We run packaging and pallet-handling lines in our own plants and need about 300 new six-axis industrial robot arms a year for them.
Our own fitters look after the robots, and every repair and stoppage is at our expense.

1. Carry 35 kg, gripper included, at a reach of 2701 mm from the upright turning axis to the wrist centre. The load's centre lies up to 150 mm beyond the tool's mounting face and 100 mm off its axis.
2. Turn at least 150° each way about the foot, and turn the gripper at least 300° each way.
3. Reach at least 160°/s in each of the three joints nearest the foot, and 270°/s in each of the other three.
4. Return to a taught point within 0.05 mm when it is approached from the same side.
5. Weigh no more than 600 kg. The foot must fit on our steel plinths, whose tops are 700 mm square.
6. We move robots between lines by fork-lift truck. The tines are up to 140 mm wide and 60 mm thick, and can be set up to 800 mm apart between centres.
7. Our grippers need a tool mounting to ISO 9409-1-50-4-M6.
8. Bring two air lines for 6 mm tube and two eight-pole signal lines up to the forearm for the grippers.
9. Supply is three-phase 380 V, with 7 kVA available on average. Drives and controls stand in a separate cabinet, which we buy separately.
10. Protect the body to IP54 and the wrist to IP67.
11. The robot must still know its joint positions after six months without mains power.
12. Our fitters must be able to change any drive motor on site, with hand tools and a hoist, without separating the arm's links.
13. Aim for a price of 18,000 euros for the arm without its cabinet.

The choice of processes and suppliers is yours.

## Design

**What 35 kg does at 2.7 m**

I start at the shoulder, where the load hurts most. The load weighs 35 × 9.81 = 343 N. With the tool face 120 mm beyond the wrist centre, its centre can lie 2.74 m from the shoulder joint, which gives 343 × 2.74 = 940 N m. I estimate 110 kg for the upper arm, 65 for the elbow, 24 for the forearm and 6 for the tilting end. Together they bring the holding torque to about 2.8 kN m, still to be confirmed by weighing.

A spring balancer could carry part of that, but it is one more wearing part for the fitters and more mass on the turret. A cycloidal reducer rated at 3,136 N m carries it alone. Its motor gives 28.4 × 141 × 0.8 = 3,200 N m, so the reducer sets the limit.

The reach is 250 mm from the turning axis to the shoulder, 1165 mm of upper arm, and √(195² + 1271²) = 1286 mm from elbow to wrist centre: 2701 mm.

One arcminute of play at the foot moves the wrist by 2701 × 0.00029 = 0.8 mm. That speaks against ordinary planetary gearboxes. I buy cycloidal reducers for axes 1 to 4 and strain wave gears for axes 5 and 6.

The other axes follow the same way. About axis 1 I estimate 700 kg m², so the 4,900 N m peak reaches full speed in about half a second. Axis 3 holds about 820 N m against 1,070 rated. The load's centre can lie 288 mm from the wrist centre, so axes 4 and 5 hold 99 N m against 290 and 120. Axis 6 holds 34 against 61. Its crossed-roller bearing sees 76 N m at rest against 187.

The ratios are 97, 141, 100, 116, 100 and 80. They bring each motor close to its top speed at 185, 180, 180, 310, 375 and 470°/s. Motor 2 then runs at 4,230 rpm, or 443 rad/s. Its fast winding of 1.15 N m/A gives 1.15/√3 × 443 = 294 V, which leaves room under 380 V.

**One arm, hung on one side**

An upper arm with two cheeks would be stiffer, but it would shut in the shoulder and elbow motors. I hang a single hollow beam on one side, so that motors 2 and 3 slide out on the other. The price is an offset of about 270 mm between beam and forearm, which twists the beam when it lies level and bends it sideways when it stands.

The beam is ductile iron with 9 mm walls. Aluminium would save perhaps 50 kg, but with the same walls it would bend about 2.4 times as far. Beyond the elbow joint mass costs more, since each kilogram at the wrist adds 24 N m at the shoulder. Elbow, forearm and fork are therefore A356 aluminium. The forearm tube, 97 mm outside and 80 inside, sees 384 N m from the load: 384,000 / 48,100 mm³ = 8 MPa. Stiffness sets its size, not strength.

The price aim settles the processes. At 300 a year, dies for parts this large would not pay, and welded boxes would need jigs and stress relief. Base, turret, upper arm, elbow housing and cover, forearm root, tube and fork are sand castings, with draft and 3 mm of stock on machined faces. Both reducer seats of the upper arm are cut in one clamping. Brackets and covers are mostly cut from sheet or plate. The spur gears of axes 1 and 4 are hobbed and case-hardened, but their flanks are not ground. That saves money and costs play: on axis 1, 0.24 mm at the wheel's 103 mm radius becomes 0.24/103/34.86 × 2701 = 0.18 mm at the wrist.

The foot is 620 mm across, with eight holes for M16 anchors on a 540 mm circle. A tilting moment of 10 kN m puts 4 × 10,000/(8 × 0.54) = 9.3 kN on the worst anchor. Two steel tubes bolted to the turret take the fork-lift's tines.

**Seventeen lines past the turning joints**

A motor on axis 1 itself would block the best way up for the cables. I set it 140 mm to the side, drive a hollow reducer through a 37:103 gear pair, and run seventeen lines up a fixed pipe of 60 mm bore. Axis 2 has its input gear in the middle, so there thirteen of them go round the shoulder in a 48 mm conduit and up inside the arm. On axis 4 the wrist's four run through a second pipe and twist 350° over about 1.09 m. That is 320° a metre, and robot cable stands 360. The gripper's air and signal ports sit on the elbow, behind the forearm.

Three lithium cells in a drawer in the base keep the encoders' turn counts. At 1 mA their 7.2 Ah last 7,200 hours, or 300 days.

**Keeping the wrist slim**

Motors 5 and 6 could sit behind the elbow and drive through nested shafts. That would move 3.8 kg back by about 1.3 m, worth 3.8 × 9.81 × 1.3 = 48 N m at the shoulder, or 1.5% of its rating. But a failed bearing on those shafts would mean stripping the whole forearm. I put motor 5 across the root of the fork, with a toothed belt in one cheek, and motor 6 inside the tilting body.

Screws from the front would shut motor 6 in behind its reducer and the tool flange. Its four M5 screws therefore go in from the rear, past the motor's corners. With the forearm level and the tool pointing down, a fitter takes off the cap, unplugs and frees the leads in the cheek, reaches the screws with a long key and draws the motor up, its wave generator with it.

A size 32 gear unit with its own bearing is 142 mm across, and the cheek is 134 high. I therefore use the bare gear set in a steel housing of my own and carry the tilting body in two 60 × 78 × 10 bearings. A shim chosen at assembly preloads them. The leads of motor 6 pass through a hollow trunnion and lie in a flat spiral, which opens and closes as the wrist tilts.

**Building and mending it**

Reducer 1 is bolted under the turret, the turret is lowered onto the base, and nine M16 screws go in from below. Motors, upper arm, a bench-built elbow, forearm and bench-built wrist follow. The made-up harness is laid in last, through split cable entries, and then the covers go on.

The axis 1 stop is a cheap post of S355. Peak torque puts 4,900/0.188 = 26 kN on it, and its weakest section sees 26,100 × 39/3,000 = 339 MPa, just under yield. In a crash at speed it bends over and is replaced.

**Against the brief**

- Reach: met. Payload: met by estimate, with 2.8 kN m against 3.13 at the shoulder, the thinnest margin; weighing must confirm it.
- Turning ranges: met, ±170° and ±360°.
- Speeds: met, at least 180 and 310°/s. Motor 3 then runs at its limit of 3,000 rpm.
- Repeatability: to be tested. The unground gears are the risk: their 0.18 mm of play exceeds the 0.05 mm allowed, unless each approach from the same side ends on the same flank. If it doesn't, they must be ground and paired for less play.
- Mass: specified as 545 kg, to be confirmed by weighing. Plinth: met, 620 mm on 700, though the cable plugs overhang its edge.
- Fork-lift: met. The pockets are 168 × 108 mm inside, 156 wide past the screw heads, and 700 apart.
- Tool mounting, air and signal lines: met, with four M6 on a 50 mm circle, two unions for 6 mm tube and two eight-pole sockets.
- Supply: motors 1 to 3 are wound for 380 V, but the cabinet must feed motors 4 to 6 at 220 V; the 7 kVA average is to be tested.
- IP54 and IP67: to be tested.
- Positions without power: met by calculation, 300 days on fresh cells against 183. After 117 days without mains in all, they must be changed.
- Motor changes: met for all six axes, with the arm propped.
- Price: not costed; quotes must show whether it keeps to 18,000 euros. Sand castings, hobbed gears and sheet parts serve it.

The stops of axes 2 and 3 are meant for the drives' torque and a slow overrun, not a crash at full speed; after one, stops and reducers need inspection. Peak torque puts 7,840/0.182 = 43 kN and 2,690/0.110 = 24 kN on their lugs; whether lugs, screws and dowel stand that is still to be worked out. A runaway arm could strike someone, so these stops and the axis 1 post must halt it at full speed and load. That is missed. About axis 1 the arm carries ½ × 700 × 3.23² = 3,650 J, which at the post's 26 kN takes 140 mm of travel, or 43° of turn, with the drive off. A drive that still pushes with its peak torque uses up those 26 kN, and the post then doesn't slow the arm at all. Before release I must work out for all three axes what force the arm and its bearings stand, and absorbers with the stroke that this asks for while the drive pushes; a crash test must then prove them. The model doesn't have them yet: it has the weaker stops and post described here.

Some weak spots remain. In the last 13° of folding, the harness sleeve lies against the arm and can chafe; it needs another route there, or axis 3 a range 13° shorter. Two bearings of axis 5 sit outside the oil and live on their own grease. Changing reducer 1 means lifting the robot off its plinth.

design.py (build123d, millimetres) builds the pieces and their assembly, and ends with product, the parts list, where each made piece names the folder of its shop programs. Its other words: bodies: what moves as one, the first standing still; joins: how the copies of a body hold; joints: a tree, each at 0 in the pose drawn; couples: gears, screws, belts and cables; cables: drawn only; order: each copy with the way it comes from, and how far; show: about six seconds of the product at work; stands: false if it is held, hung or bolted down; mounted: what a wall, door or bench holds; yearly: how many are made in a year; spec: the ratings, loads, sizes and flows of such a product; drives: what moves each axis; tools: tool points with their payload; tolerances: datums, sizes and fits that matter, by piece. Part 1 of 5:

FILE: design.py
"""Six-axis industrial robot arm: 35 kg at a reach of 2701 mm."""

import math
from functools import cache
from typing import NamedTuple

from build123d import *


# ---------------------------------------------------------------- kinds of feature

PITCH = {3: 0.5, 4: 0.7, 5: 0.8, 6: 1, 8: 1.25, 10: 1.5, 12: 1.75, 16: 2}
CLEAR = {3: 3.4, 4: 4.5, 5: 5.5, 6: 6.6, 8: 9, 10: 11, 12: 13.5, 16: 17.5}
CAP_HEAD = {3: (5.5, 2.5), 4: (7, 3), 5: (8.5, 4), 6: (10, 5), 8: (13, 6), 10: (16, 8), 12: (18, 10), 16: (24, 14)}  # ISO 4762: head, key
SUNK_HEAD = 2.24  # ISO 10642: the head over the thread
KEYS = {14: (5, 2.3), 16: (5, 2.3), 22: (6, 2.8), 35: (10, 3.3)}  # DIN 6885: width, depth in the hub
STOCK = 3  # machining stock on castings
DRAFT = 1.5
PLAY, WIDE_PLAY = 0.04, 0.08  # a pilot is this much under its seat: up to 150 across, and over
LEAD = 0.8  # lead-in of seats and pilots
GASKET, SQUEEZED = 1, 0.85
FLOAT = 0.3  # end play of a bearing whose shaft is located by its reducer
ZERO_W, ZERO_DEPTH = 6, 4  # each axis is zeroed with a key or pin of 6, through a pair of slots or holes
DOWEL, DOWEL_BITE = (6, 20), 0.02  # ISO 2338; the hole that keeps a pin is this much under it


def facing(way, x=0, y=0, z=0):
    """The plane through a point that looks along "+X", "-Y" and so on."""
    normal = [int(way[0] + "1") * (way[1] == axis) for axis in "XYZ"]
    return Plane((x, y, z), x_dir=(0, 1, 0) if way[1] == "X" else (1, 0, 0), z_dir=normal)


def radial(r, angle, z):
    """The plane that looks outward from the z axis."""
    return Plane(Rot(0, 0, angle) * facing("+X", r, 0, z).location)


def polar(r, angle, at=(0, 0)):
    return at[0] + r * math.cos(math.radians(angle)), at[1] + r * math.sin(math.radians(angle))


def circle_of(d, count, first=0):
    return [polar(d / 2, first + 360 * k / count) for k in range(count)]


def corners_of(w, h):
    return [(w / 2, h / 2), (-w / 2, h / 2), (-w / 2, -h / 2), (w / 2, -h / 2)]


def pair_of(w):
    return [(-w / 2, 0), (w / 2, 0)]


class Holes(NamedTuple):
    """Like holes in a face; the plane looks out of the metal. depth: of the thread, if they have one."""

    plane: Plane
    points: list
    d: float
    depth: float
    pitch: float = 0
    through: bool = False
    sink: tuple = (0, 0)  # counterbore: diameter, depth
    reamed: bool = False

    @property
    def core(self):
        return round(self.d - self.pitch + 0.001, 1) if self.pitch else self.d

    @property
    def drilled(self):
        return self.depth + (0 if self.through else 2.5 * self.pitch)

    def places(self, lift=0):
        return [self.plane.location * Pos(u, v, lift - self.sink[1]) for u, v in self.points]

    def threads(self):
        ends = [[[*self.plane.from_local_coords((u, v, -h))] for h in (0, self.depth)] for u, v in self.points]
        return [{"male": False, "d": self.d, "pitch": self.pitch, "from": a, "to": b} for a, b in ends]


def tapped(plane, points, size, depth, through=False, pitch=None):
    return Holes(plane, points, size, depth, pitch or PITCH[size], through)


def clearing(plane, points, size, depth, sink=(0, 0)):
    return Holes(plane, points, CLEAR[size], depth, through=True, sink=sink)


def grease_ports(plane, points, depth):
    """For DIN 906 plugs M10 x 1."""
    return tapped(plane, points, 10, depth, True, 1)


def reamed(plane, point, d, depth, through=False):
    return Holes(plane, [point], d, depth, through=through, reamed=True)


class Seat(NamedTuple):
    """A round machined seat or spot face that rises from its plane. hollow: what is open in its floor."""

    plane: Plane
    d: float
    height: float
    hollow: float = 0
    lead: float = 0


class Flat(NamedTuple):
    """A machined rectangle with round corners that rises from its plane."""

    plane: Plane
    w: float
    h: float
    r: float
    height: float


def zero_slot(floor, length, depth=ZERO_DEPTH):
    """It runs along the x of its floor, and has round ends."""
    return Flat(floor, length, ZERO_W, ZERO_W / 2, depth)


def zero_notch(r, angle, low, high):
    """Right across the rim of a round piece."""
    return zero_slot(Plane(Rot(0, 0, angle) * Pos(r - ZERO_DEPTH + ZERO_W, 0, low)), 2 * ZERO_W, high - low)


def dowel_slot(face, r, angle, d, depth):
    """Beside a pilot, a reducer's dowel enters a radial slot, and sets only the angle."""
    return Flat(Plane(face.location * Rot(0, 0, angle) * Pos(r, 0, -depth)), d + 1, d + DOWEL_BITE, (d + DOWEL_BITE) / 2, depth)


class Entry(NamedTuple):
    """A split frame with a grommet for each cable, over a window that lets their plugs through."""

    plane: Plane
    size: tuple
    window: tuple
    ways: tuple  # place along the frame, diameter of the cable


ENTRY_H, ENTRY_POINTS = 16, pair_of(106)
CLIP_T, CLIP_FOOT = 2, 1.6


class Clip(NamedTuple):
    """A rubber-lined P-clip, DIN 3016. Its screw stands on the origin, and the cables run along y."""

    d: float
    w: float
    screw: int

    @property
    def eye(self):
        return self.d / 2 + CLIP_T + self.screw + 0.5, self.d / 2 + CLIP_T


class Motor(NamedTuple):
    """An AC servo motor. Its flange face is z = 0 and its shaft points up."""

    frame: float
    pilot: float
    circle: float
    screw: int
    flange: float
    length: float
    cap: tuple  # encoder cap: diameter, length
    shaft: tuple  # diameter, length, shoulder diameter, shoulder length, end thread
    sockets: tuple  # thread, how far from the axis, how far aside, how far behind the flange face
    grams: int
    hood: tuple = (0, 0)  # a housing for the brake, between frame and encoder cap: diameter, length

    @property
    def rear(self):
        """Where the encoder cap begins."""
        return -self.length - self.hood[1]


class Reducer(NamedTuple):
    """A reducer with its own output bearing. The flange's seating face is z = 0 and the output points up."""

    flange: tuple  # diameter, thickness
    nose: tuple  # diameter, length of the case in front of the flange
    pilot: tuple  # diameter, length behind the flange
    output: tuple  # diameter, height of its face
    bore: float
    bolts: tuple  # circle, count, first angle, size
    cord: float  # of its O-rings


class Gear(NamedTuple):
    module: float
    teeth: int
    width: float

    @property
    def tip(self):
        return self.module * (self.teeth + 2) / 2


# ---------------------------------------------------------------- axes

SHOULDER_X, SHOULDER_Z = 250, 600
UPPER_ARM, ELBOW_RISE, FOREARM, FLANGE_X = 1165, 195, 1271, 120
LEAN = 20
FLOOR = Location()
ARM = Pos(SHOULDER_X, 0, SHOULDER_Z) * Rot(0, -LEAN, 0)
ELBOW = ARM * Pos(0, 0, UPPER_ARM)
ROLL = ELBOW * Pos(0, 0, ELBOW_RISE)
WRIST = ROLL * Pos(FOREARM, 0, 0)

# ---------------------------------------------------------------- motors and reducers
# Motor flanges, pilots and bolt circles are the catalogue's. Shaft ends, O-ring grooves and the reducers' cases are as ordered for this robot.

MAIN_MOTOR = Motor(180, 114.3, 200, 12, 18, 150, (72, 26), (35, 66, 42, 35, 8), ((40, 96, 0, 124), (16, 42, 0, 200)), 23500, (120, 38))
MAIN_STATOR = (170, 118, 94)  # outside, bore, length: the rated 28.4 N m load its air gap with 14 kPa, which a shut motor bears for good
ELBOW_MOTOR = Motor(130, 110, 145, 8, 12, 158, (84, 36), (22, 55, 28, 17, 6), ((23, 71, 0, 130), (16, 48, 0, 177)), 11600)
ROLL_MOTOR = Motor(80, 70, 90, 6, 8, 118, (60, 26), (16, 45, 20, 18, 5), ((16, 44, 0, 96), (12, 34, 0, 131)), 3900)
TILT_MOTOR = Motor(60, 50, 70, 5, 8, 114, (48, 32), (14, 20, 17, 9, 4), ((16, 26, 15, 137), (12, 26, -5, 137)), 2100)
TOOL_MOTOR = Motor(60, 50, 70, 5, 8, 100, (48, 20), (14, 20, 17, 10, 4), (), 1700)
LEAD_OUTLET = (12, 86, 98)  # of the two flying leads of motor 6: diameter, and from where to where behind the flange face
MOTOR_PILOT = 3
REDUCER_1 = Reducer((342, 78), (342, 0), (280, 12), (250, 89), 96, (316, 8, 22.5, 12), 3)
REDUCER_2 = Reducer((325, 36), (284, 30), (284, 44), (245, 78), 35, (304, 16, 0, 12), 3)
REDUCER_3 = Reducer((244, 28), (190, 24), (190, 27), (166, 63), 25, (216, 12, 7.5, 10), 2.5)
REDUCER_4 = Reducer((222, 20), (186, 31), (182, 22), (172, 52), 58, (204, 8, 0, 8), 2)
REDUCER_6 = Reducer((90, 14), (90, 0), (56, 5), (70, 43), 49.6, (82, 8, 22.5, 4), 1)
# axis 5 has a bare strain wave gear set of size 32, flat type; the face that its flexspline is screwed to is z = 0
SET_D, SET_H, SPLINE_T, SET_TEETH_D = 110, 22, 9, 82
FLEX_BORE, FLEX_WALL, FLEX_BOSS = 80, 0.6, (52, 3)
SET_CIRCLE, FLEX_CIRCLE = circle_of(100, 12, 15), circle_of(41, 11)
RATIO_1, RATIO_2, RATIO_3, RATIO_4, RATIO_5, RATIO_6 = 34.86, 141, 100, 32.54, 100, 80
PINION_1, WHEEL_1 = Gear(2, 37, 28), Gear(2, 103, 24)
PINION_4, WHEEL_4 = Gear(1, 29, 16), Gear(1, 103, 14)
CENTRES_1 = PINION_1.module * (PINION_1.teeth + WHEEL_1.teeth) / 2
CENTRES_4 = PINION_4.module * (PINION_4.teeth + WHEEL_4.teeth) / 2
BACKLASH = 0.06  # of the module, off each gear


def case_circle(reducer):
    return circle_of(*reducer.bolts[:3])


def motor_circle(motor):
    return circle_of(motor.circle, 4, 45)


# ---------------------------------------------------------------- base

FOOT_R, FOOT_T, BASE_H, BASE_WALL = 310, 20, 200, 14
CONE_FOOT_R, CONE_TOP_R = 268, 137
SCOOP_AT, SCOOP_R = 282, 88
SCOOP_H, LEDGE_Z = 166, 186
CEILING_Z, CARRIER_Z = 168, 196
ANCHOR_CIRCLE, ANCHOR_SPREAD = 540, 8
DOG_R, DOG_D, DOG_LENGTH, DOG_SEAT = 188, 28, 46, 50
# the stop's post bears the peak torque of axis 1; in a crash at speed it bends over, and is renewed
STOP_FOOT, STOP_POST, STOP_TAPER, STOP_BUFFER_Z, STOP_SINK = (24, 96, 26), (18, 95), (34, 72), 84, 8
CABLE_WAY = (164, 24, 144)  # from the connector box: width, floor, roof
PIPE_1_D, PIPE_1_BORE, PIPE_1_FLANGE, PIPE_1_LENGTH = 70, 60, (100, 6), 224
PIPE_1_RING = (PIPE_1_D - 3, 2, 40)  # O-ring: bore, cord, height
CARRIER_CIRCLE = circle_of(190, 9)
PIPE_1_CIRCLE = circle_of(86, 4, 45)
BASE_UNDER = [Seat(facing("-Z", z=CEILING_Z), 220, STOCK + 1, PIPE_1_D - 2 * STOCK),
              Seat(facing("-Z", z=CARRIER_Z + 1), PIPE_1_D, CARRIER_Z + 1 - CEILING_Z, PIPE_1_D, LEAD)]
BASE_TOP = Seat(facing("+Z", z=CARRIER_Z), REDUCER_1.output[0], BASE_H - CARRIER_Z, PIPE_1_D, LEAD)
STOP_FLAT = Flat(facing("+Z", -DOG_R, 0, LEDGE_Z - STOP_SINK), STOP_FOOT[0] + 20, STOP_FOOT[1] + 0.2, 10, 60)
ANCHOR_ANGLES = [45 + 90 * k + side * ANCHOR_SPREAD for k in range(4) for side in (-1, 1)]
ANCHOR_HOLES = Holes(facing("+Z", z=FOOT_T - 1), [polar(ANCHOR_CIRCLE / 2, a) for a in ANCHOR_ANGLES], 18, FOOT_T - 1, through=True)
ANCHOR_SPOT_D = 36
DOWEL_HOLES = Holes(facing("+Z", z=FOOT_T), circle_of(ANCHOR_CIRCLE, 4, 45), 8, FOOT_T, through=True, reamed=True)
CARRIER_HOLES = clearing(facing("-Z", z=CEILING_Z), CARRIER_CIRCLE, 16, CARRIER_Z - CEILING_Z)
PIPE_1_TAPS = tapped(facing("-Z", z=CEILING_Z), PIPE_1_CIRCLE, 5, 12)
STOP_POINTS = [(0, -35), (0, 35)]
STOP_TAPS = tapped(STOP_FLAT.plane, STOP_POINTS, 12, 22)
STOP_HOLES = clearing(facing("+Z", z=STOP_FOOT[2]), STOP_POINTS, 12, STOP_FOOT[2])
STOP_ZERO = zero_slot(facing("+Z", z=STOP_POST[1] - ZERO_DEPTH), STOP_FOOT[0] + 2 * ZERO_W)
STOP_BUFFER_TAP = tapped(facing("+Y", 0, STOP_POST[0] / 2, STOP_BUFFER_Z), [(0, 0)], 5, STOP_POST[0], True)
FLOOR_PLATE_R, FLOOR_PLATE_T, FLOOR_GASKET_W, FLOOR_POINTS = 256, 2, 13, circle_of(499, 12, 15)
FLOOR_RECESS = Seat(facing("-Z", z=6), 2 * FLOOR_PLATE_R + 2, 6)
FLOOR_TAPS = tapped(FLOOR_RECESS.plane, FLOOR_POINTS, 5, 9)
BUFFERS = {1: (20, 8, 5, 7), 2: (30, 15, 8, 9), 3: (25, 15, 6, 7)}  # diameter, height, thread, length of the stud
BASE_CLIP = Clip(38, 20, 8)  # the fixed end of the lines that twist with axis 1
BASE_CLIP_TAP = tapped(facing("-Z", -210, BASE_CLIP.eye[0], CABLE_WAY[2]), [(0, 0)], BASE_CLIP.screw, 15)
BUSHES = {1: (PIPE_1_BORE, 3, 12), 4: (32, 2, 10)}  # in the mouths of the cable pipes: diameter, wall, length

# the connector box is cast on, and runs into the cone; the connector plate lies on its back, and the battery door flush in its side
BOX_HALF, BOX_DRAFT, BOX_EDGE = 97, 1, 8
BOX_TOP_Z, BOX_BOTTOM_Z, BOX_TOP_X, BOX_BOTTOM_X, BOX_HEEL_X, BOX_FRONT_X = 237, 53, -297, -320, -283, -192
BOX_WALL, BOX_FRAME, BOX_DEPTH = 9, 14, 76  # the last two from the back: to the room, and to its front wall
BOX_SLOPE = math.degrees(math.atan2(BOX_TOP_X - BOX_BOTTOM_X, BOX_TOP_Z - BOX_BOTTOM_Z))
BOX_BACK = Plane((BOX_BOTTOM_X, 0, BOX_BOTTOM_Z), x_dir=(0, -1, 0), z_dir=(-math.cos(math.radians(BOX_SLOPE)), 0, math.sin(math.radians(BOX_SLOPE))))
PLATE_T, PLATE_PAD, PLATE_PLACE = 3, 1.5, 92  # the door is as thick; the pad is machined; how far up the back
PLATE, PLATE_WINDOW = (174, 174, 8), (142, 146, 8)  # width, height, corner radius
PLATE_PLANE = Plane(BOX_BACK.location * Pos(0, PLATE_PLACE, PLATE_PAD))
PLATE_POINTS = [*corners_of(160, 116), *pair_of(160), *corners_of(80, 160)]
PLATE_SEAT = Flat(PLATE_PLANE, PLATE[0] + 2, PLATE[1] + 2, PLATE[2], STOCK + 1)
PLATE_TAPS = tapped(PLATE_PLANE, PLATE_POINTS, 5, 9)
POWER_SOCKET, SIGNAL_SOCKET = (140, 43, -30), (113, 43, 46)  # sizes 24B and 16B: length, width, place up the plate
SOCKET_H, SOCKET_RIM = 28, 10
AIR_INLET_POINTS, CLINCH_D, CLINCH_BITE = [(-30, 8), (30, 8)], 5.4, 0.09  # the holes for self-clinching nuts M4, and the oversize of their serrations
DOOR_PLANE = facing("-Y", -255, -93.5, 196)
DOOR, DOOR_POINTS, DOOR_PLAY, DOOR_SINK = (82, 52, 4), corners_of(72, 42), 0.6, PLATE_T + SQUEEZED
HOLDER, HOLDER_R, HOLDER_COLLAR = (50, 19, 65), 3, (58, 27, 2)  # for three AA cells
DOOR_RECESS = Flat(DOOR_PLANE.offset(-DOOR_SINK), DOOR[0] + DOOR_PLAY, DOOR[1] + DOOR_PLAY, DOOR[2] + DOOR_PLAY / 2, DOOR_SINK + 1)
COLLAR_SEAT, HOLDER_WINDOW = (Flat(DOOR_RECESS.plane.offset(-depth), w + DOOR_PLAY, h + DOOR_PLAY, HOLDER_R + DOOR_PLAY / 2, depth) for w, h, depth in (HOLDER_COLLAR, (*HOLDER[:2], BOX_WALL)))
DOOR_TAPS = tapped(DOOR_RECESS.plane, DOOR_POINTS, 3, 5.5)
VENT_SPOT = Seat(facing("+Z", -271, -68, BOX_TOP_Z - 1.5), 22, 2)
VENT_TAP = tapped(VENT_SPOT.plane, [(0, 0)], 12, BOX_WALL - 1.5, True, 1.5)
# on the front wall of the room
BOX_INSIDE = PLATE_PLANE.offset(-PLATE_PAD - BOX_DEPTH)
EARTH_BOSS_D, EARTH_SPOT = 18, Seat(Plane((-236, -45, 162), x_dir=(0, -1, 0), z_dir=(-1, 0, 0)), 22, STOCK + 1)  # stays bare
EARTH_TAP = tapped(EARTH_SPOT.plane, [(0, 0)], 5, 11)
BOARD, BOARD_T, BOARD_POINTS, BOARD_GAP = (60, 70), 1.6, corners_of(50, 60), 8
BOARD_PLUGS = [(-11, -20), (12, -20)]  # to the encoders, from the cells
BOARD_TAPS = tapped(Plane(BOX_INSIDE.location * Pos(-30, 43) * Rot(0, 0, 90)), BOARD_POINTS, 3, 7)

# ---------------------------------------------------------------- turret

DECK_R, DECK_LOW, DECK_HIGH, DECK_DRAFT = 220, 285, 392, 1.05
NOSE_X, NOSE_R, CHIN_X, CHIN_ANGLE = 200, 125, 205, 35
EAR_HALF, EAR_Y = 110, 260
FLANK_POCKET, FLANK_POCKET_Y = [(227, 373, 4), (230, 335, 5), (296, 373, 3)], 94
CHAMBER_R, CHAMBER_LOW, CHAMBER_HIGH, CHAMBER_BOSS_R, DOG_PILLAR_R = 200, 310, 370, 16, 26
DRUM_R, DRUM_NEAR, DRUM_FAR = 174, -58, 59
SPINE_NEAR, SPINE_FAR, SPINE_WALL = -95, 43, 11
SPINE = [(-224, 380), (130, 380), (130, 608), (-105, 499, 20), (-176, 497, 3), (-176, 478, 4), (-224, 472, 16)]
SPINE_ROOM = [(-207, DECK_HIGH, 5), (112, DECK_HIGH, 5), (112, 588, 5), (-102, 488, 9), (-165, 486, 5), (-170, 465, 5), (-207, 461, 5)]
SWEEP_R, LUG_R, LUG_Y, LUG_ANGLE, LUG_SPAN, LUG_HALF_ANGLE = 206, 182, 94, 26, (166, 198), 5  # the faces of the stop lugs are radial, so that they meet flat
ZERO_BLOCK, ZERO_BLOCK_Y, ZERO_2_R = (40, 200), (-27, 2), 191  # width, how far out; from where to where across
LIFT_BOSSES = [(-22, -205, 46), (72, -212, 46), (-75, -212, 24), (132, -150, 24)]
LIFT_Z = 408
MOTOR_1_Z, MOTOR_2_Y, SEAT_2_Y, POCKET_2_Y = 395, 62, -22, 30
WHEEL_1_Z, BEARING_1_Z, BEARING_1, SEAL_1 = 318, 352, (90, 115, 13), (70, 90, 10)
SEAL_1_Z = 371
PIPE_WAY_Z = CEILING_Z + PIPE_1_LENGTH + BUSHES[1][1] + 2  # the spine's wall is bored clear of the standing pipe and its bush
AXIS_1 = facing("-Z", z=DECK_LOW)
AXIS_2 = facing("-Y", SHOULDER_X, SEAT_2_Y, SHOULDER_Z)
MOTOR_1_PLANE = facing("+Z", 0, CENTRES_1, MOTOR_1_Z)
MOTOR_2_PLANE = facing("+Y", SHOULDER_X, MOTOR_2_Y, SHOULDER_Z)
PILOT_1 = Seat(facing("-Z", z=CHAMBER_LOW + 1), REDUCER_1.pilot[0], CHAMBER_LOW + 1 - DECK_LOW, REDUCER_1.pilot[0], LEAD)
HUB_1_SEATS = [Seat(facing("-Z", z=BEARING_1_Z - 1), 150, STOCK + 1, BEARING_1[1] - 2 * STOCK),
               Seat(facing("-Z", z=BEARING_1_Z + BEARING_1[2] + FLOAT), BEARING_1[1], BEARING_1[2] + FLOAT + 1, 64, LEAD),
               Seat(facing("-Z", z=SEAL_1_Z - 3), 108, SEAL_1_Z - 3 - BEARING_1_Z - BEARING_1[2], 64),
               Seat(facing("-Z", z=SEAL_1_Z + SEAL_1[2]), SEAL_1[1], SEAL_1[2] + 3, 64, LEAD),
               Seat(facing("-Z", z=PIPE_WAY_Z), PIPE_1_D + 4, PIPE_WAY_Z - SEAL_1_Z - SEAL_1[2], PIPE_1_D + 4)]
DOG_SOCKET = Seat(facing("-Z", DOG_R, 0, DECK_LOW + DOG_SEAT), DOG_D, DOG_SEAT, 0, 0.5)
MOTOR_1_FLAT = Flat(facing("+Z", 0, CENTRES_1 + 10, MOTOR_1_Z), 190, 209, 25, 6)
MOTOR_1_SEAT = Seat(MOTOR_1_PLANE.offset(CHAMBER_HIGH - 1 - MOTOR_1_Z), MAIN_MOTOR.pilot, MOTOR_1_Z - CHAMBER_HIGH + 1, MAIN_MOTOR.pilot, LEAD)
FLANGE_2_SEAT = Seat(AXIS_2, REDUCER_2.flange[0] + 4, SEAT_2_Y - DRUM_NEAR + 1, REDUCER_2.pilot[0] - 2 * STOCK)
PILOT_2 = Seat(AXIS_2.offset(-REDUCER_2.pilot[1] - 2), REDUCER_2.pilot[0], REDUCER_2.pilot[1] + 2, REDUCER_2.pilot[0] - 2 * STOCK, LEAD)
MOTOR_2_FACE = Flat(MOTOR_2_PLANE, 196, 196, 11, STOCK + 1)
MOTOR_2_SEAT = Seat(MOTOR_2_PLANE.offset(POCKET_2_Y - 1 - MOTOR_2_Y), MAIN_MOTOR.pilot, MOTOR_2_Y - POCKET_2_Y + 1, MAIN_MOTOR.pilot, LEAD)
CASE_1_TAPS = tapped(AXIS_1, case_circle(REDUCER_1), 12, 25)
DOG_TAP = tapped(DOG_SOCKET.plane, [(0, 0)], 8, 16)
TURRET_ZERO_1 = zero_slot(facing("-Z", 20 - DECK_R, 0, DECK_LOW + ZERO_DEPTH), 50)  # over the slot in the stop
TURRET_ZERO_2 = reamed(facing("-Y", SHOULDER_X, ZERO_BLOCK_Y[0], SHOULDER_Z), (0, ZERO_2_R), ZERO_W, ZERO_BLOCK_Y[1] - ZERO_BLOCK_Y[0], True)
CASE_2_TAPS = tapped(AXIS_2, case_circle(REDUCER_2), 12, 22)
MOTOR_1_TAPS = tapped(MOTOR_1_PLANE, motor_circle(MAIN_MOTOR), 12, 20)
MOTOR_2_TAPS = tapped(MOTOR_2_PLANE, motor_circle(MAIN_MOTOR), 12, 20)
GREASE_1_Z = DECK_HIGH - 2.2
GREASE_1 = grease_ports(facing("+Z", z=GREASE_1_Z), [(-50, -118), (50, -118)], GREASE_1_Z - CHAMBER_HIGH)
DRAIN_1 = grease_ports(AXIS_1, [polar(185, 135)], CHAMBER_LOW - DECK_LOW)
GREASE_2 = grease_ports(MOTOR_2_PLANE.offset(DRUM_FAR - MOTOR_2_Y), [(0, -114), (0, 114)], DRUM_FAR - POCKET_2_Y)
LIFT_TAPS = tapped(facing("+Z", z=LIFT_Z), [(x, y) for x, y, d in LIFT_BOSSES[:2]], 16, 24)
POCKET, POCKET_WALL, POCKET_Z, POCKET_POINTS, POCKET_ACCESS = (300, 180, 120), 6, 335, corners_of(154, 50), 24
EAR_TAPS = [tapped(facing(way, 0, int(way[0] + "1") * EAR_Y, POCKET_Z), POCKET_POINTS, 12, 22) for way in ("-Y", "+Y")]
HATCH_PLANE = facing("-Y", y=SPINE_NEAR)
HATCH = [(-91, 423, 5), (88, 423, 5), (88, 452, 5), (32, 520, 5), (-91, 464, 5)]
HATCH_WINDOW = [(-70, 438, 8), (70, 438, 8), (26, 498, 8), (-70, 455, 8)]
HATCH_T, HATCH_POINTS = 3, [(-82, 430), (81, 430), (30, 511), (-82, 459)]
HATCH_FOAM, HATCH_SPACER = 3, (5.3, 8, 0, 2)  # foam follows the cast face, and spacers set its squeeze
HATCH_TAPS = tapped(HATCH_PLANE, HATCH_POINTS, 5, SPINE_WALL, True)
OUTLET_PLANE = facing("+Y", -138, SPINE_FAR, 438)
OUTLET_BORE, OUTLET_FLANGE, OUTLET_LENGTH, OUTLET_POINTS = 40, (70, 6), 40, corners_of(56, 56)
OUTLET_TAPS = tapped(OUTLET_PLANE, OUTLET_POINTS, 5, SPINE_WALL, True)
SPINE_SLOPE = math.degrees(math.atan2(SPINE[2][1] - SPINE[3][1], SPINE[2][0] - SPINE[3][0]))
ROOF_PLANE = Plane(Pos(SPINE[3][0], 0, SPINE[3][1]) * Rot(0, -SPINE_SLOPE, 0) * Rot(-DRAFT, 0, 0))
ROOF_ENTRY = Entry(Plane(ROOF_PLANE.location * Pos(126, 18)), (120, 36), (86, 22), ((-31.5, 15), (-10.5, 7), (10.5, 7), (31.5, 15)))  # to motors 1 and 2
ROOF_TAPS = tapped(ROOF_ENTRY.plane, ENTRY_POINTS, 5, SPINE_WALL + 1, True)
CONDUIT_D, HARNESS_D = 48, 26
CLAMP_R, CLAMP_W, CLAMP_FOOT, CLAMP_BASE, CLAMP_POINTS = 42, 32, 48, (110, 8), pair_of(96)
BRACKET_T, BRACKET_R = 6, 6
NOSE_CLAMP = (393, 38, 356)
NOSE_BRACKET_W, NOSE_BRACKET_X, NOSE_BRACKET_FOOT, NOSE_BRACKET_DROP = 44, 232, (-14, 24), 67  # the foot lies on the chin
CHIN_RISE, CHIN_LEAN = math.tan(math.radians(CHIN_ANGLE)), math.tan(math.radians(DRAFT))
CHIN_PLANE = Plane((NOSE_BRACKET_X, NOSE_CLAMP[1], DECK_LOW + (NOSE_BRACKET_X - CHIN_X) * CHIN_RISE + NOSE_CLAMP[1] * CHIN_LEAN), x_dir=(1, 0, CHIN_RISE), z_dir=(CHIN_RISE, CHIN_LEAN, -1))
NOSE_BRACKET_TAPS = tapped(CHIN_PLANE, [(0, -11), (0, 11)], 6, 12)

# ---------------------------------------------------------------- upper arm: z runs from axis 2 to axis 3

ARM_INNER, ARM_WALL, ARM_DRAFT, ARM_EDGE = -199, 9, 1.5, 13
ARM_LOW_R, ARM_HIGH_R, WAIST_HALF, WAIST_Z, WAIST_R = 159, 115, 82, 700, 3000
BOW_Y, BOW_Z, BOW_R = -347, 545, 2300
HUB_2_Y, HUB_3_Y = SEAT_2_Y - REDUCER_2.output[1], -120
FLOOR_2_Y, FLOOR_3_Y, HUB_LIP = -128, -144, 8
HUB_2_R, HUB_3_R = 137, 94
HUB_WELLS, HUB_WELL, DIMPLE_D, DIMPLE = (124, 98), 5, 46, 6  # grease rooms before the reducers, and dimples for their plugs
LOW_EGG, HIGH_EGG = (130, 78, 108), (93, 58, -83)  # openings: large radius, small radius, how far the small end lies along the arm
EGG_BEVEL = {"large": 16, "small": 17, "shift": 16}
PADS = [(249, -340), (972, -319)]  # z, y of the face
PAD, PAD_POINTS = (74, 24), pair_of(50)
ARM_LUG_HALF, ARM_LUG_Y, BUFFER_2_Y = 24, -65, -80
HUB_LUG_ANGLE, HUB_LUG_HALF, HUB_LUG_HALF_ANGLE, HUB_LUG_R, HUB_LUG_Y, BUFFER_3_Y = -152.5, 14, 6, 110, -100, -113
ZERO_3_ANGLE, ZERO_3_Y = -37.5, -121
OUTPUT_2_POINTS = [polar(r, a + k * step) for a in (-100, 20, 140) for r, step in ((82, 18), (106, 14)) for k in (-1, 0, 1)]
OUTPUT_3_POINTS = [polar(68, a + k * 19) for a in (80, 200, 320) for k in (-1.5, -0.5, 0.5, 1.5)]
HUB_SEATS = [Seat(facing("+Y", y=HUB_2_Y), REDUCER_2.output[0], HUB_LIP, HUB_WELLS[0], LEAD), Seat(facing("+Y", 0, HUB_3_Y, UPPER_ARM), REDUCER_3.output[0], HUB_LIP, HUB_WELLS[1], LEAD)]
HUB_FACES = [Seat(seat.plane.offset(HUB_LIP), 2 * r + 4, STOCK + 1, seat.d - 2 * STOCK) for seat, r in zip(HUB_SEATS, (HUB_2_R, HUB_3_R))]
ARM_FLOORS = [Seat(facing("-Y", y=FLOOR_2_Y), 236, STOCK + 1), Seat(facing("-Y", 0, FLOOR_3_Y, UPPER_ARM), 158, STOCK + 1)]
OUTPUT_2_HOLES = clearing(ARM_FLOORS[0].plane, OUTPUT_2_POINTS, 12, HUB_2_Y - FLOOR_2_Y)
OUTPUT_3_HOLES = clearing(ARM_FLOORS[1].plane, OUTPUT_3_POINTS, 10, HUB_3_Y - FLOOR_3_Y)
ARM_GREASE = [grease_ports(floor.plane.offset(-DIMPLE), [(0, v)], holes.depth - DIMPLE - HUB_WELL) for floor, v, holes in zip(ARM_FLOORS, (-36, 30), (OUTPUT_2_HOLES, OUTPUT_3_HOLES))]
PAD_TAPS = [tapped(facing("-Y", 0, y, z), PAD_POINTS, 8, 12) for z, y in PADS]
ARM_BRACKET_WEB, ARM_BRACKET_W, ARM_BRACKET_FOOT, ARM_BRACKET_TOP = 41, 70, 34, 34
ARM_BRACKET_POINTS, ARM_CLAMP_Z = [(-22, 20), (22, 20)], 62
LOW_BRACKET_H, HIGH_BRACKET_H = 108, 53
ARM_BRACKET_PLANES = [ARM_FLOORS[0].plane, ARM_FLOORS[1].plane.rotated((0, 180, 0))]
ARM_BRACKET_TAPS = [tapped(plane, ARM_BRACKET_POINTS, 6, 12) for plane in ARM_BRACKET_PLANES]
HUB_LUG = Pos(0, 0, UPPER_ARM) * Rot(0, 90 - HUB_LUG_ANGLE, 0)
BUFFER_TAPS = [tapped(Plane(at * Rot(0, side * angle, 0) * facing(way, 0, y, r).location), [(0, 0)], BUFFERS[axis][2], BUFFERS[axis][3] + 1)
               for axis, at, angle, y, r in ((2, FLOOR, LUG_HALF_ANGLE, BUFFER_2_Y, LUG_R), (3, HUB_LUG, HUB_LUG_HALF_ANGLE, BUFFER_3_Y, HUB_LUG_R)) for side, way in ((1, "+X"), (-1, "-X"))]
ARM_ZERO_2 = reamed(facing("+Y", y=ARM_LUG_Y), (0, -ZERO_2_R), ZERO_W, 12)
ARM_ZERO_3 = reamed(Plane(facing("-Y", z=UPPER_ARM).location * radial(HUB_3_R, ZERO_3_ANGLE, -ZERO_3_Y).location), (0, 0), ZERO_W, 8)
ARM_EARTH_TAP = tapped(ARM_FLOORS[1].plane, [(45, 15)], 5, 11)

# ---------------------------------------------------------------- elbow: x runs along the forearm, from axis 3

ELBOW_R, ELBOW_NEAR, ELBOW_FAR, ELBOW_WALL = 132, -80, 54, 8
ELBOW_KNEE, ELBOW_CHIN = (279, -36, 124), (254, 86)  # the hollow curve of its front, and where that ends
BARREL_R, BARREL_X, BULGE_R, BULGE_X, SHOULDER_END = 124, 258, 143, 120, 153
COVER_X, COVER_ANGLE = -46, 36  # where the cover's face crosses axis 4, and its slope
COVER_RIM, COVER_DOME, COVER_WALL, COVER_LIP = 6, 24, 5, 19
SEAT_3_Y, POCKET_3_Y, MOTOR_3_Y = -57, 32, 57
SEAT_4_X, MOTOR_4_X, BULKHEAD = 250, 172, (175, 185)
WHEEL_4_X, BEARING_4_X, BEARING_4, SEAL_4, SEAL_4_X = 217, 196, (50, 65, 7), (40, 52, 7), 186  # front faces
PIPE_4_D, PIPE_4_BORE, PIPE_4_FLANGE, PIPE_4_LENGTH = 40, BUSHES[4][0], (64, 4), 136
PIPE_4_RING = (PIPE_4_D - 3, 2, 8)
AXIS_3 = facing("-Y", y=SEAT_3_Y)
AXIS_4 = facing("+X", SEAT_4_X, 0, ELBOW_RISE)
MOTOR_3_PLANE = facing("+Y", y=MOTOR_3_Y)
MOTOR_4_PLANE = facing("-X", MOTOR_4_X, 0, ELBOW_RISE + CENTRES_4)
COVER_PLANE = Plane((COVER_X, 0, ELBOW_RISE), x_dir=(0, -1, 0), z_dir=(-math.cos(math.radians(COVER_ANGLE)), 0, math.sin(math.radians(COVER_ANGLE))))
COVER_STRETCH = 1 / math.cos(math.radians(COVER_ANGLE))
COVER_POINTS = [(u, v * COVER_STRETCH) for u, v in circle_of(2 * BULGE_R - 22, 8, 22.5)]
FLANGE_3_SEAT = Seat(AXIS_3, REDUCER_3.flange[0] + 4, SEAT_3_Y - ELBOW_NEAR + 1, REDUCER_3.pilot[0] - 2 * STOCK)
PILOT_3 = Seat(AXIS_3.offset(-REDUCER_3.pilot[1] - 2), REDUCER_3.pilot[0], REDUCER_3.pilot[1] + 2, REDUCER_3.pilot[0] - 2 * STOCK, LEAD)
MOTOR_3_FACE = Flat(MOTOR_3_PLANE, 142, 142, 11, 18)
MOTOR_3_SEAT = Seat(MOTOR_3_PLANE.offset(POCKET_3_Y - 1 - MOTOR_3_Y), ELBOW_MOTOR.pilot, MOTOR_3_Y - POCKET_3_Y + 1, ELBOW_MOTOR.pilot, LEAD)
BARREL_FACE = Seat(facing("+X", BARREL_X, 0, ELBOW_RISE), 2 * BARREL_R + 4, STOCK + 1, REDUCER_4.flange[0] - 4)
FLANGE_4_SEAT = Seat(AXIS_4, REDUCER_4.flange[0] + 4, BARREL_X - SEAT_4_X, REDUCER_4.pilot[0] - 2 * STOCK)
PILOT_4 = Seat(AXIS_4.offset(-REDUCER_4.pilot[1] - 2), REDUCER_4.pilot[0], REDUCER_4.pilot[1] + 2, REDUCER_4.pilot[0] - 2 * STOCK, LEAD)
HUB_4_SEATS = [Seat(facing("+X", BEARING_4_X + 1, 0, ELBOW_RISE), 90, STOCK + 1, 36),
               Seat(facing("+X", BEARING_4_X - BEARING_4[2] - FLOAT, 0, ELBOW_RISE), BEARING_4[1], BEARING_4[2] + FLOAT + 1, 36, 0.5),
               Seat(facing("+X", SEAL_4_X + 1, 0, ELBOW_RISE), 61, BEARING_4_X - BEARING_4[2] - SEAL_4_X - 1, 36),
               Seat(facing("+X", SEAL_4_X - SEAL_4[2], 0, ELBOW_RISE), SEAL_4[1], SEAL_4[2] + 1, 36, 0.5),
               Seat(facing("+X", MOTOR_4_X - STOCK - 1, 0, ELBOW_RISE), PIPE_4_D + 4, SEAL_4_X - SEAL_4[2] - MOTOR_4_X + STOCK + 1, PIPE_4_D + 4)]
MOTOR_4_PAD, MOTOR_4_FLAT = 82, Flat(MOTOR_4_PLANE, 97, 97, 31.5, STOCK + 1)
MOTOR_4_SEATS = [Seat(MOTOR_4_PLANE.offset(-4), ROLL_MOTOR.pilot, 4, 0, 0.5), Seat(MOTOR_4_PLANE.offset(-25), 36, 21, 36)]
CASE_3_TAPS = tapped(AXIS_3, case_circle(REDUCER_3), 10, 25)
CASE_4_TAPS = tapped(AXIS_4, case_circle(REDUCER_4), 8, 18)
CASE_4_DOWEL = (REDUCER_4.bolts[0] / 2, 202.5)  # radius, angle
CASE_4_SLOT = dowel_slot(AXIS_4, *CASE_4_DOWEL, DOWEL[0], DOWEL[1] / 2 + 1)
MOTOR_3_TAPS = tapped(MOTOR_3_PLANE, motor_circle(ELBOW_MOTOR), 8, 16)
MOTOR_4_TAPS = tapped(MOTOR_4_PLANE, motor_circle(ROLL_MOTOR), 6, 14)
COVER_TAPS = tapped(COVER_PLANE, COVER_POINTS, 5, 12)
GREASE_3 = grease_ports(MOTOR_3_PLANE.offset(ELBOW_FAR - MOTOR_3_Y), pair_of(160), ELBOW_FAR - POCKET_3_Y)
GREASE_4 = grease_ports(facing("-X", BULKHEAD[0], 0, ELBOW_RISE), [(-72, 16), (72, 16)], BULKHEAD[1] - BULKHEAD[0])
ELBOW_CLIP, CLIP_POST = Clip(12, 12, 6), (10, 100, 9)  # the fixed end of the lines that twist with axis 4, on a post: across flats, length, stud
CLIP_POST_TAP = tapped(GREASE_4.plane, [(50, 38)], ELBOW_CLIP.screw, GREASE_4.depth, True)
SIDE_PAD = Flat(facing("-Y", 188, -BARREL_R - 3, ELBOW_RISE + 32), 42, 56, 6, 0)
SIDE_PLUG = grease_ports(SIDE_PAD.plane, [(3, -3)], 48)
TOP_PADS, TOP_PAD, TOP_PAD_Z = (176, 241), (26, 92), ELBOW_RISE + 134
TOP_PAD_TAPS = [tapped(facing("+Z", x, 0, TOP_PAD_Z), [(0, -35), (0, 35)], 6, 9) for x in TOP_PADS]
PORT_ANGLES = (26, 8, -8, -26, -39)  # the last is a spare
PORT_TAPS = [tapped(Plane(Pos(0, 0, ELBOW_RISE) * Rot(-a, 0, 0) * Pos((BULGE_X + SHOULDER_END) / 2, -(BULGE_R + BARREL_R) / 2, 0)
                          * Rot(0, 0, math.degrees(math.atan2(BULGE_R - BARREL_R, SHOULDER_END - BULGE_X))) * facing("-Y").location), [(0, 0)], 12, 10, True, 1)
             for a in PORT_ANGLES]
INLET_PLANE = facing("+Y", 40, BULGE_R + 2, ELBOW_RISE)
INLET_PAD = Flat(INLET_PLANE, 132, 60, 11, STOCK + 1)
ELBOW_ENTRY = Entry(INLET_PLANE, (120, 48), (86, 36), ((-22, HARNESS_D), (10, 4.5), (31, 8)))  # the harness goes in, the lines of motor 3 come out
INLET_WINDOW = Flat(INLET_PLANE.offset(-13), *ELBOW_ENTRY.window, 10, 13)
INLET_TAPS = tapped(INLET_PLANE, ENTRY_POINTS, 5, 10, True)
STOP_3_ARC, STOP_3_R, STOP_3_H, STOP_3_SINK = (-62, -8), (97, 122), 42, 20
STOP_3_DOWEL, STOP_3_DOWEL_POINT = (10, 30), polar(REDUCER_3.bolts[0] / 2, ZERO_3_ANGLE)  # takes the blow off the screws
STOP_3_POINTS = case_circle(REDUCER_3)[10:]
STRAP_T, STRAP_W, STRAP_X, STRAP_Y, STRAP_Z = 4, 16, 240, -30, 68
STRAP_LEAN = math.tan(math.radians(DRAFT))
STRAP_TAP = tapped(Plane((STRAP_X, STRAP_Y, STRAP_Z - STRAP_Y * STRAP_LEAN), x_dir=(1, 0, 0), z_dir=(0, -STRAP_LEAN, -1)), [(0, 0)], 5, 12)

# ---------------------------------------------------------------- forearm: turned pieces along z, from their rear faces

ROOT_X, ROOT_LENGTH, ROOT_R, ROOT_FLANGE, ROOT_WALL = SEAT_4_X + REDUCER_4.output[1], 123, 66, (92, 24), 8
TUBE_X, TUBE_LENGTH, TUBE_R, TUBE_BORE_R = ROOT_X + ROOT_LENGTH, 300, 48.5, 40
RING_R, RING_T, JOINT_T, SPIGOT_D, SPIGOT_H, ROOT_SPIGOT_D = 67, 16, 12.5, 90, 6, 124
TUBE_RING, RING_STEP = (SPIGOT_D, 2), (SPIGOT_D + 5.4, 1.6)  # an O-ring round each spigot, in a step of its socket
ROOT_BOLTS, RING_BOLTS, DOWEL_ANGLE, ZERO_4_ANGLE = 158, 118, 198, 90
ROOT_CIRCLE, RING_CIRCLE, PIPE_4_CIRCLE = circle_of(ROOT_BOLTS, 10), circle_of(RING_BOLTS, 10), circle_of(53, 4, 45)
ROOT_HOLES = clearing(facing("+Z", z=ROOT_FLANGE[1]), ROOT_CIRCLE, 8, ROOT_FLANGE[1])
ROOT_TAPS = tapped(facing("+Z", z=ROOT_LENGTH), RING_CIRCLE, 8, 17)
TUBE_HOLES = clearing(facing("+Z", z=RING_T), RING_CIRCLE, 8, RING_T)
TUBE_TAPS = tapped(facing("+Z", z=TUBE_LENGTH), RING_CIRCLE, 8, JOINT_T, True)
# a dowel clocks each joint; at the ends of the tube its holes are reamed together
ROOT_DOWEL_POINT, RING_DOWEL_POINT = polar(ROOT_BOLTS / 2, DOWEL_ANGLE), polar(RING_BOLTS / 2, DOWEL_ANGLE)
ROOT_SLOT = dowel_slot(facing("-Z"), ROOT_BOLTS / 2, -DOWEL_ANGLE, DOWEL[0], DOWEL[1] / 2 + 1)
ROOT_DOWEL = reamed(ROOT_TAPS.plane, RING_DOWEL_POINT, DOWEL[0] - DOWEL_BITE, DOWEL[1] / 2)
TUBE_DOWELS = [reamed(TUBE_HOLES.plane, RING_DOWEL_POINT, DOWEL[0], RING_T, True), reamed(TUBE_TAPS.plane, RING_DOWEL_POINT, DOWEL[0] - DOWEL_BITE, JOINT_T, True)]
ROOT_ZERO = zero_notch(ROOT_FLANGE[0], ZERO_4_ANGLE, -0.5, ROOT_FLANGE[1] + 0.5)

# ---------------------------------------------------------------- wrist: from the wrist centre

NECK_X, NECK_R, NECK_END = TUBE_X + TUBE_LENGTH - FOREARM, 47, -264
CHEEK_R, CHEEK_Y, SLOT_Y, SLOT_END, SLOT_CORNER, BELT_CENTRES = 67, 72, 47, -138, 16, 130
BAY, BAY_WALL = (-182, -98, 34), 6  # the room of motor 5: back, front, half height
WELL_R, BELT_WELL_Y, CABLE_WELL_Y = 57.5, 62, 64
NECK_BOSSES, NECK_BOSS_D, NECK_BOSS_Z = (-459, -387), 22, 58
LID_H, LID_BEVEL, LID_WALL, LID_SCREW_R = 18, 8, 3, 61.5
LID_POINTS = [polar(LID_SCREW_R, a, (-BELT_CENTRES * (90 < a < 270), 0)) for a in (40, 140, 220, 320)] + [(-BELT_CENTRES / 2, side * LID_SCREW_R) for side in (1, -1)]
LID_HOLES = clearing(facing("+Z", z=LID_H), LID_POINTS, 3, LID_H, (6, LID_H - 5))
TILT_HALF, TILT_HIGH, TILT_CORNER, TILT_BACK, TILT_FRONT, MOTOR_6_X, TILT_ROOM = 45, 52, 6, -49, 64, 52, 62
CHEEK_PLANES = [facing("-Y", y=-CHEEK_Y), facing("+Y", y=CHEEK_Y)]
WELL_PLANES = [facing("-Y", y=-BELT_WELL_Y), facing("+Y", y=CABLE_WELL_Y)]
TILT_PLANES = [facing("-Y", y=-TILT_HALF), facing("+Y", y=TILT_HALF)]
TILT_WALL = TILT_HALF - TILT_ROOM / 2
NECK_FACE = facing("-X", NECK_X)
NECK_HOLES = clearing(facing("+X", NECK_X + JOINT_T), RING_CIRCLE, 8, JOINT_T)
NECK_DOWEL = reamed(NECK_HOLES.plane, RING_DOWEL_POINT, DOWEL[0], JOINT_T, True)
NECK_STEP = Seat(NECK_FACE.offset(-RING_STEP[1]), *RING_STEP)
NECK_SEAT = Seat(NECK_FACE.offset(-SPIGOT_H - 1), SPIGOT_D, SPIGOT_H + 1 - RING_STEP[1], 2 * TUBE_BORE_R - 2, 0.5)
NECK_TAPS = tapped(facing("+Z", z=NECK_BOSS_Z), [(x, 0) for x in NECK_BOSSES], 6, 9)
LID_TAPS = [tapped(plane, LID_POINTS, 3, 7) for plane in CHEEK_PLANES]
FORK_ZERO = zero_slot(facing("+Y", CHEEK_R - ZERO_DEPTH + ZERO_W, SLOT_Y - 1), 2 * ZERO_W, CHEEK_Y - SLOT_Y + 1)
TILT_ZERO = zero_slot(facing("+Y", TILT_FRONT, TILT_HALF - ZERO_DEPTH), 24)

# the tilt body runs in two ball bearings, set face to face between the keeper on the cable side and a shim on the belt side
BEARING_5, SEAL_5, INPUT_BEARING, INPUT_SEAL = (60, 78, 10), (65, 75, 4), (17, 30, 7), (20, 30, 4)
# the shim is chosen 0.05 to 0.1 thicker than the gap that is left with the tilt body pushed home against the keeper, so that the cheeks spring
SHIM_5 = (72, 77.8, 0, FLOAT)
# belt side: heights from the tilt body's side, on which the flexspline sits
AXIS_5 = TILT_PLANES[0]

BEARING_5_Z, INPUT_BEARING_Z, PULLEY_Z = -11, (-5, 16.5), BELT_WELL_Y + TILT_MOTOR.shaft[3] - TILT_HALF
HOUSING_NOSE, HOUSING_BARREL, HOUSING_BORE, HOUSING_D, HOUSING_TOP = 88, 92, 86, 114, 25.5
HOUSING_FLANGE = (9, SET_H - SPLINE_T)  # from, to
NOSE_RING, BARREL_RING, GEAR_CAP_RING = (85, 2, -6), (89.5, 1.5, 5.5), (107.5, 1.5, 23.6)
GEAR_CAP_TOP, GEAR_CAP_BOSS, OIL_PLUG_POINTS = 27, 35, [(0, -31), (0, 31)]
HOUSING_SEAT = Seat(AXIS_5.offset(HOUSING_FLANGE[0]), 2 * WELL_R, BELT_WELL_Y - TILT_HALF - HOUSING_FLANGE[0])
PILOT_5 = Seat(AXIS_5.offset(1), HOUSING_BARREL, HOUSING_FLANGE[0] - 1, HOUSING_BARREL, LEAD)
HOUSING_TAPS = tapped(HOUSING_SEAT.plane, SET_CIRCLE, 4, TILT_HALF + HOUSING_FLANGE[0] - SLOT_Y, True)
TILT_GROOVE, TILT_JOURNAL, TILT_SHOULDER = HOUSING_NOSE + 0.4, BEARING_5[0] + 0.01, (SEAL_5[0], 0.5)
FLEX_TAPS = tapped(AXIS_5, FLEX_CIRCLE, 6, TILT_WALL, True)
INPUT_SEATS = [Seat(AXIS_5.offset(INPUT_BEARING_Z[0]), INPUT_BEARING[1], -INPUT_BEARING_Z[0], 0, 0.3), Seat(AXIS_5.offset(INPUT_BEARING_Z[0] - 1), INPUT_BEARING[1] - 4, 1)]
# cable side
TRUNNION_BORE, TRUNNION_SEAT, TRUNNION_RING, TRUNNION_CIRCLE = 36, 5, (57.5, 1.5, 2.5), circle_of(48, 6, 30)
SEAL_5_DEPTH = BEARING_5[2] + SEAL_5[2] + 0.2
TRUNNION_SEATS = [Seat(WELL_PLANES[1].offset(-BEARING_5[2]), BEARING_5[1] - 0.015, BEARING_5[2], 0, 0.5),
                  Seat(WELL_PLANES[1].offset(-SEAL_5_DEPTH), SEAL_5[1], SEAL_5_DEPTH - BEARING_5[2], 0, 0.3),
                  Seat(facing("+Y", y=SLOT_Y - 1), SEAL_5[0] + 2, CABLE_WELL_Y - SEAL_5_DEPTH - SLOT_Y + 1)]
TRUNNION_SOCKET = Seat(TILT_PLANES[1].offset(-TRUNNION_SEAT), BEARING_5[0], TRUNNION_SEAT, 0, 0.3)
TRUNNION_TAPS = tapped(TRUNNION_SOCKET.plane, TRUNNION_CIRCLE, 5, TILT_WALL - TRUNNION_SEAT, True)
LEAD_WAY = Seat(TILT_PLANES[1].offset(-TILT_WALL - 0.5), TRUNNION_BORE, TILT_WALL - TRUNNION_SEAT + 0.5)
LEAD_GROOVE = Flat(facing("-X", -10, TOOL_MOTOR.frame / 2), LEAD_OUTLET[0] + 2, LEAD_OUTLET[0] + 2, LEAD_OUTLET[0] / 2 + 0.5, -10 - TILT_BACK)
KEEPER, KEEPER_T, KEEPER_POINTS = (74, 95), 2, circle_of(86, 4, 45)
KEEPER_TAPS = tapped(WELL_PLANES[1], KEEPER_POINTS, 4, 7.5)
# a sector under the cable disc meets a pin in the fork, two degrees past the range of axis 5
DISC_R, DISC_H, DISC_T, DISC_RIM, DISC_EYE = 55, 8, 3, 6, (24, 6)
STOP_5_ANGLE, STOP_5_R, STOP_5_PIN = 127, DISC_R - DISC_RIM / 2, (8, 16)
STOP_5_HOLE = reamed(WELL_PLANES[1], (-STOP_5_R, 0), STOP_5_PIN[0] - DOWEL_BITE, STOP_5_PIN[1] - (DISC_H - DISC_T - 0.5))
# the leads of motor 6 lie on the disc as a flat spiral, between two clips
WRIST_CLIP, LEAD_CLIP, CLIP_SPACER = Clip(10, 10, 4), Clip(5, 10, 4), (4.3, 8, 0, DISC_H)
DISC_CLIP_POINT, SPIRAL_CLIP_POINT, WRIST_CLIP_POINT, LEAD_CLIP_POINT, COUPLER_POINT = (-12, 12), (-52, 36.5), (-132, 38), (-130, -43), (-84, 35)  # their screws
COUPLER, COUPLER_EAR = (30, 16, 23), 13
WELL_TAPS = tapped(WELL_PLANES[1], [SPIRAL_CLIP_POINT, WRIST_CLIP_POINT, LEAD_CLIP_POINT, COUPLER_POINT], 4, 7.5)

SLED, SLED_T, SLED_LUG, SLED_POINTS, SLED_TRAVEL = (64, 96), 4, (10, 12, 10), corners_of(28, 84), 2
SLED_STEP = SLED[0] / 2 + 2  # where the lug rises
SLED_PLANE = facing("-Y", -BELT_CENTRES, -BELT_WELL_Y)
SLED_TAPS = tapped(SLED_PLANE, SLED_POINTS, 4, 7.5)
JACK_Z, JACK_LENGTH, JACK_HEAD, JACK_OUT, JACK_PIN = 5.5, 16, 2.8, 7, (6, 18)
JACK_TAP = tapped(facing("+X", SLED[0] / 2 + SLED_LUG[0], 0, JACK_Z), [(0, 0)], 4, SLED[0] / 2 + SLED_LUG[0] - SLED_STEP, True)
JACK_PIN_HOLE = reamed(SLED_PLANE, (SLED[0] / 2 + SLED_LUG[0] + JACK_OUT + JACK_HEAD + JACK_PIN[0] / 2, 0), JACK_PIN[0] - DOWEL_BITE, 8)
PULLEY_TEETH, BELT_PITCH, PULLEY_W, PULLEY_RIM, BELT_W, BELT_T = 28, 5, 10, (48, 1.5), 9, 1.7  # HTD 5M
PULLEY_R = PULLEY_TEETH * BELT_PITCH / (2 * math.pi) - 0.57
GROOVE_W, GROOVE_DEPTH, RETAINER_T = 3.3, 2.2, 2

AXIS_6 = facing("+X", TILT_FRONT)
PILOT_6 = Seat(AXIS_6.offset(-REDUCER_6.pilot[1] - 1), REDUCER_6.pilot[0], REDUCER_6.pilot[1] + 1, 0, 0.5)
MOTOR_6_SEAT = Seat(facing("+X", MOTOR_6_X - 1), TOOL_MOTOR.pilot, TILT_FRONT - MOTOR_6_X - REDUCER_6.pilot[1], TOOL_MOTOR.pilot)
MOTOR_6_FLAT = Flat(facing("-X", MOTOR_6_X), TILT_ROOM, TILT_ROOM, 10.5, MOTOR_6_X - TILT_BACK)
CASE_6_TAPS = tapped(AXIS_6, case_circle(REDUCER_6), 4, 8)
MOTOR_6_TAPS = tapped(AXIS_6, motor_circle(TOOL_MOTOR), 5, TILT_FRONT - MOTOR_6_X, True)  # cut from the front; the screws come from the rear, so that the motor can be changed under its cap
CAP, CAP_T, CAP_DOME, CAP_POINTS = (88, 102), 5, (68, 24), corners_of(60, 86)
CAP_TAPS = tapped(facing("-X", TILT_BACK), CAP_POINTS, 4, 8)
CAP_HOLES = clearing(facing("+Z", z=CAP_T), CAP_POINTS, 4, CAP_T)
TILT_PLUG = tapped(facing("+Z", MOTOR_6_X + 5, 0, TILT_HIGH), [(0, 0)], 5, TILT_HIGH - TOOL_MOTOR.pilot / 2 + 0.5, True)
TILT_TAP = tapped(facing("-Z", 44, -22, -TILT_HIGH), [(0, 0)], 5, 8)  # for the user's cable guide
OUTPUT_6_BOLTS, OUTPUT_6_RECESSES = 48, (68, 16, 5.5, 3)  # the recesses of the reducer's own screws: circle, count, diameter, depth
OUTPUT_6_CIRCLE, TOOL_DOWEL, TOOL_DOWEL_AT = circle_of(OUTPUT_6_BOLTS, 8, 22.5), (4, 16), (OUTPUT_6_BOLTS / 2, 270)
# ISO 9409-1-50-4-M6
TOOL_D, TOOL_T, TOOL_RECESS, TOOL_SPIGOT, TOOL_NOTCH = 63, FLANGE_X - TILT_FRONT - REDUCER_6.output[1], (31.5, 6), (30, 3), (5, 2.5)
TOOL_TAPS = tapped(facing("+Z", z=TOOL_T), circle_of(50, 4, 45), 6, TOOL_T, True)
TOOL_PIN = Holes(TOOL_TAPS.plane, [(0, 25)], 6, 8, reamed=True)
TOOL_HOLES = clearing(TOOL_TAPS.plane, OUTPUT_6_CIRCLE, 4, TOOL_T, (8, 5))
TOOL_SLOT = dowel_slot(TOOL_TAPS.plane, *TOOL_DOWEL_AT, TOOL_DOWEL[0], TOOL_T + 0.5)


# ---------------------------------------------------------------- sketches and features that many pieces share

def path_of(corners, closed=True):
    """Lines and arcs through corners (u, v) or (u, v, radius): (start, end) or (start, middle, end) for each."""
    spots, stops = [Vector(c[0], c[1]) for c in corners], []
    for k, (corner, spot) in enumerate(zip(corners, spots)):
        if len(corner) < 3 or not corner[2]:
            stops.append([spot])
            continue
        back, on = (spots[k - 1] - spot).normalized(), (spots[(k + 1) % len(spots)] - spot).normalized()
        half = math.radians(back.get_angle(on)) / 2
        reach = corner[2] / math.tan(half)
        stops.append([spot + back * reach, spot + (back + on).normalized() * (corner[2] / math.sin(half) - corner[2]), spot + on * reach])
    return joined(stops, closed)


def joined(stops, closed=True):
    pieces = []
    for k, stop in enumerate(stops):
        if len(stop) == 3:
            pieces.append(stop)
        if (closed or k + 1 < len(stops)) and (stop[-1] - stops[(k + 1) % len(stops)][0]).length > 1e-6:
            pieces.append([stop[-1], stops[(k + 1) % len(stops)][0]])
    return pieces


def edges_of(pieces):
    return [(Edge.make_three_point_arc if len(points) == 3 else Edge.make_line)(*points) for points in pieces]


def face_of(pieces):
    with BuildSketch() as sketch:
        make_face(edges_of(pieces))
    return sketch.sketch


def outline(corners):
    """A polygon with rounded corners."""
    return face_of(path_of(corners))


def band(circles):
    """The outline of a band laid anticlockwise round circles (u, v, radius); it bends inward where the radius is negative."""
    headings = []
    for (u, v, r), (u2, v2, r2) in zip(circles, circles[1:] + circles[:1]):
        headings.append(math.degrees(math.atan2(v2 - v, u2 - u) - math.asin((r2 - r) / math.hypot(u2 - u, v2 - v))))
    stops = []
    for k, (u, v, r) in enumerate(circles):
        turn = (headings[k] - headings[k - 1]) % 360 - 360 * (r < 0)
        stops.append([Vector(*polar(r, headings[k - 1] - 90 + turn * share, (u, v))) for share in ((0, 0.5, 1) if r else (0,))])
    return face_of(joined(stops))


def stadium(r):
    """The outline of a wrist cheek: round about the wrist centre and about motor 5."""
    return band([(0, 0, r), (-BELT_CENTRES, 0, r)])


def turned(profile, plane=Plane.XY):
    """A profile (radius, height) revolved about the plane's z."""
    with BuildPart() as part:
        revolve(outline(profile).moved(Plane.XZ.location), Axis.Z)
    return part.part.moved(plane.location)


def rod(plane, d, low, high):
    return Solid.make_cylinder(d / 2, high - low, plane.offset(low))


def raised(sketch, plane, amount, taper=0, edge=0):
    """A sketch extruded from a plane, forward or back, with draft and a rounded far edge."""
    way = plane.z_dir * math.copysign(1, amount)
    with BuildPart() as part:
        extrude(sketch.moved(plane.location), abs(amount), way, taper=taper)
        if edge:
            fillet(part.faces().sort_by(Axis((0, 0, 0), way))[-1].edges(), edge)
    return part.part
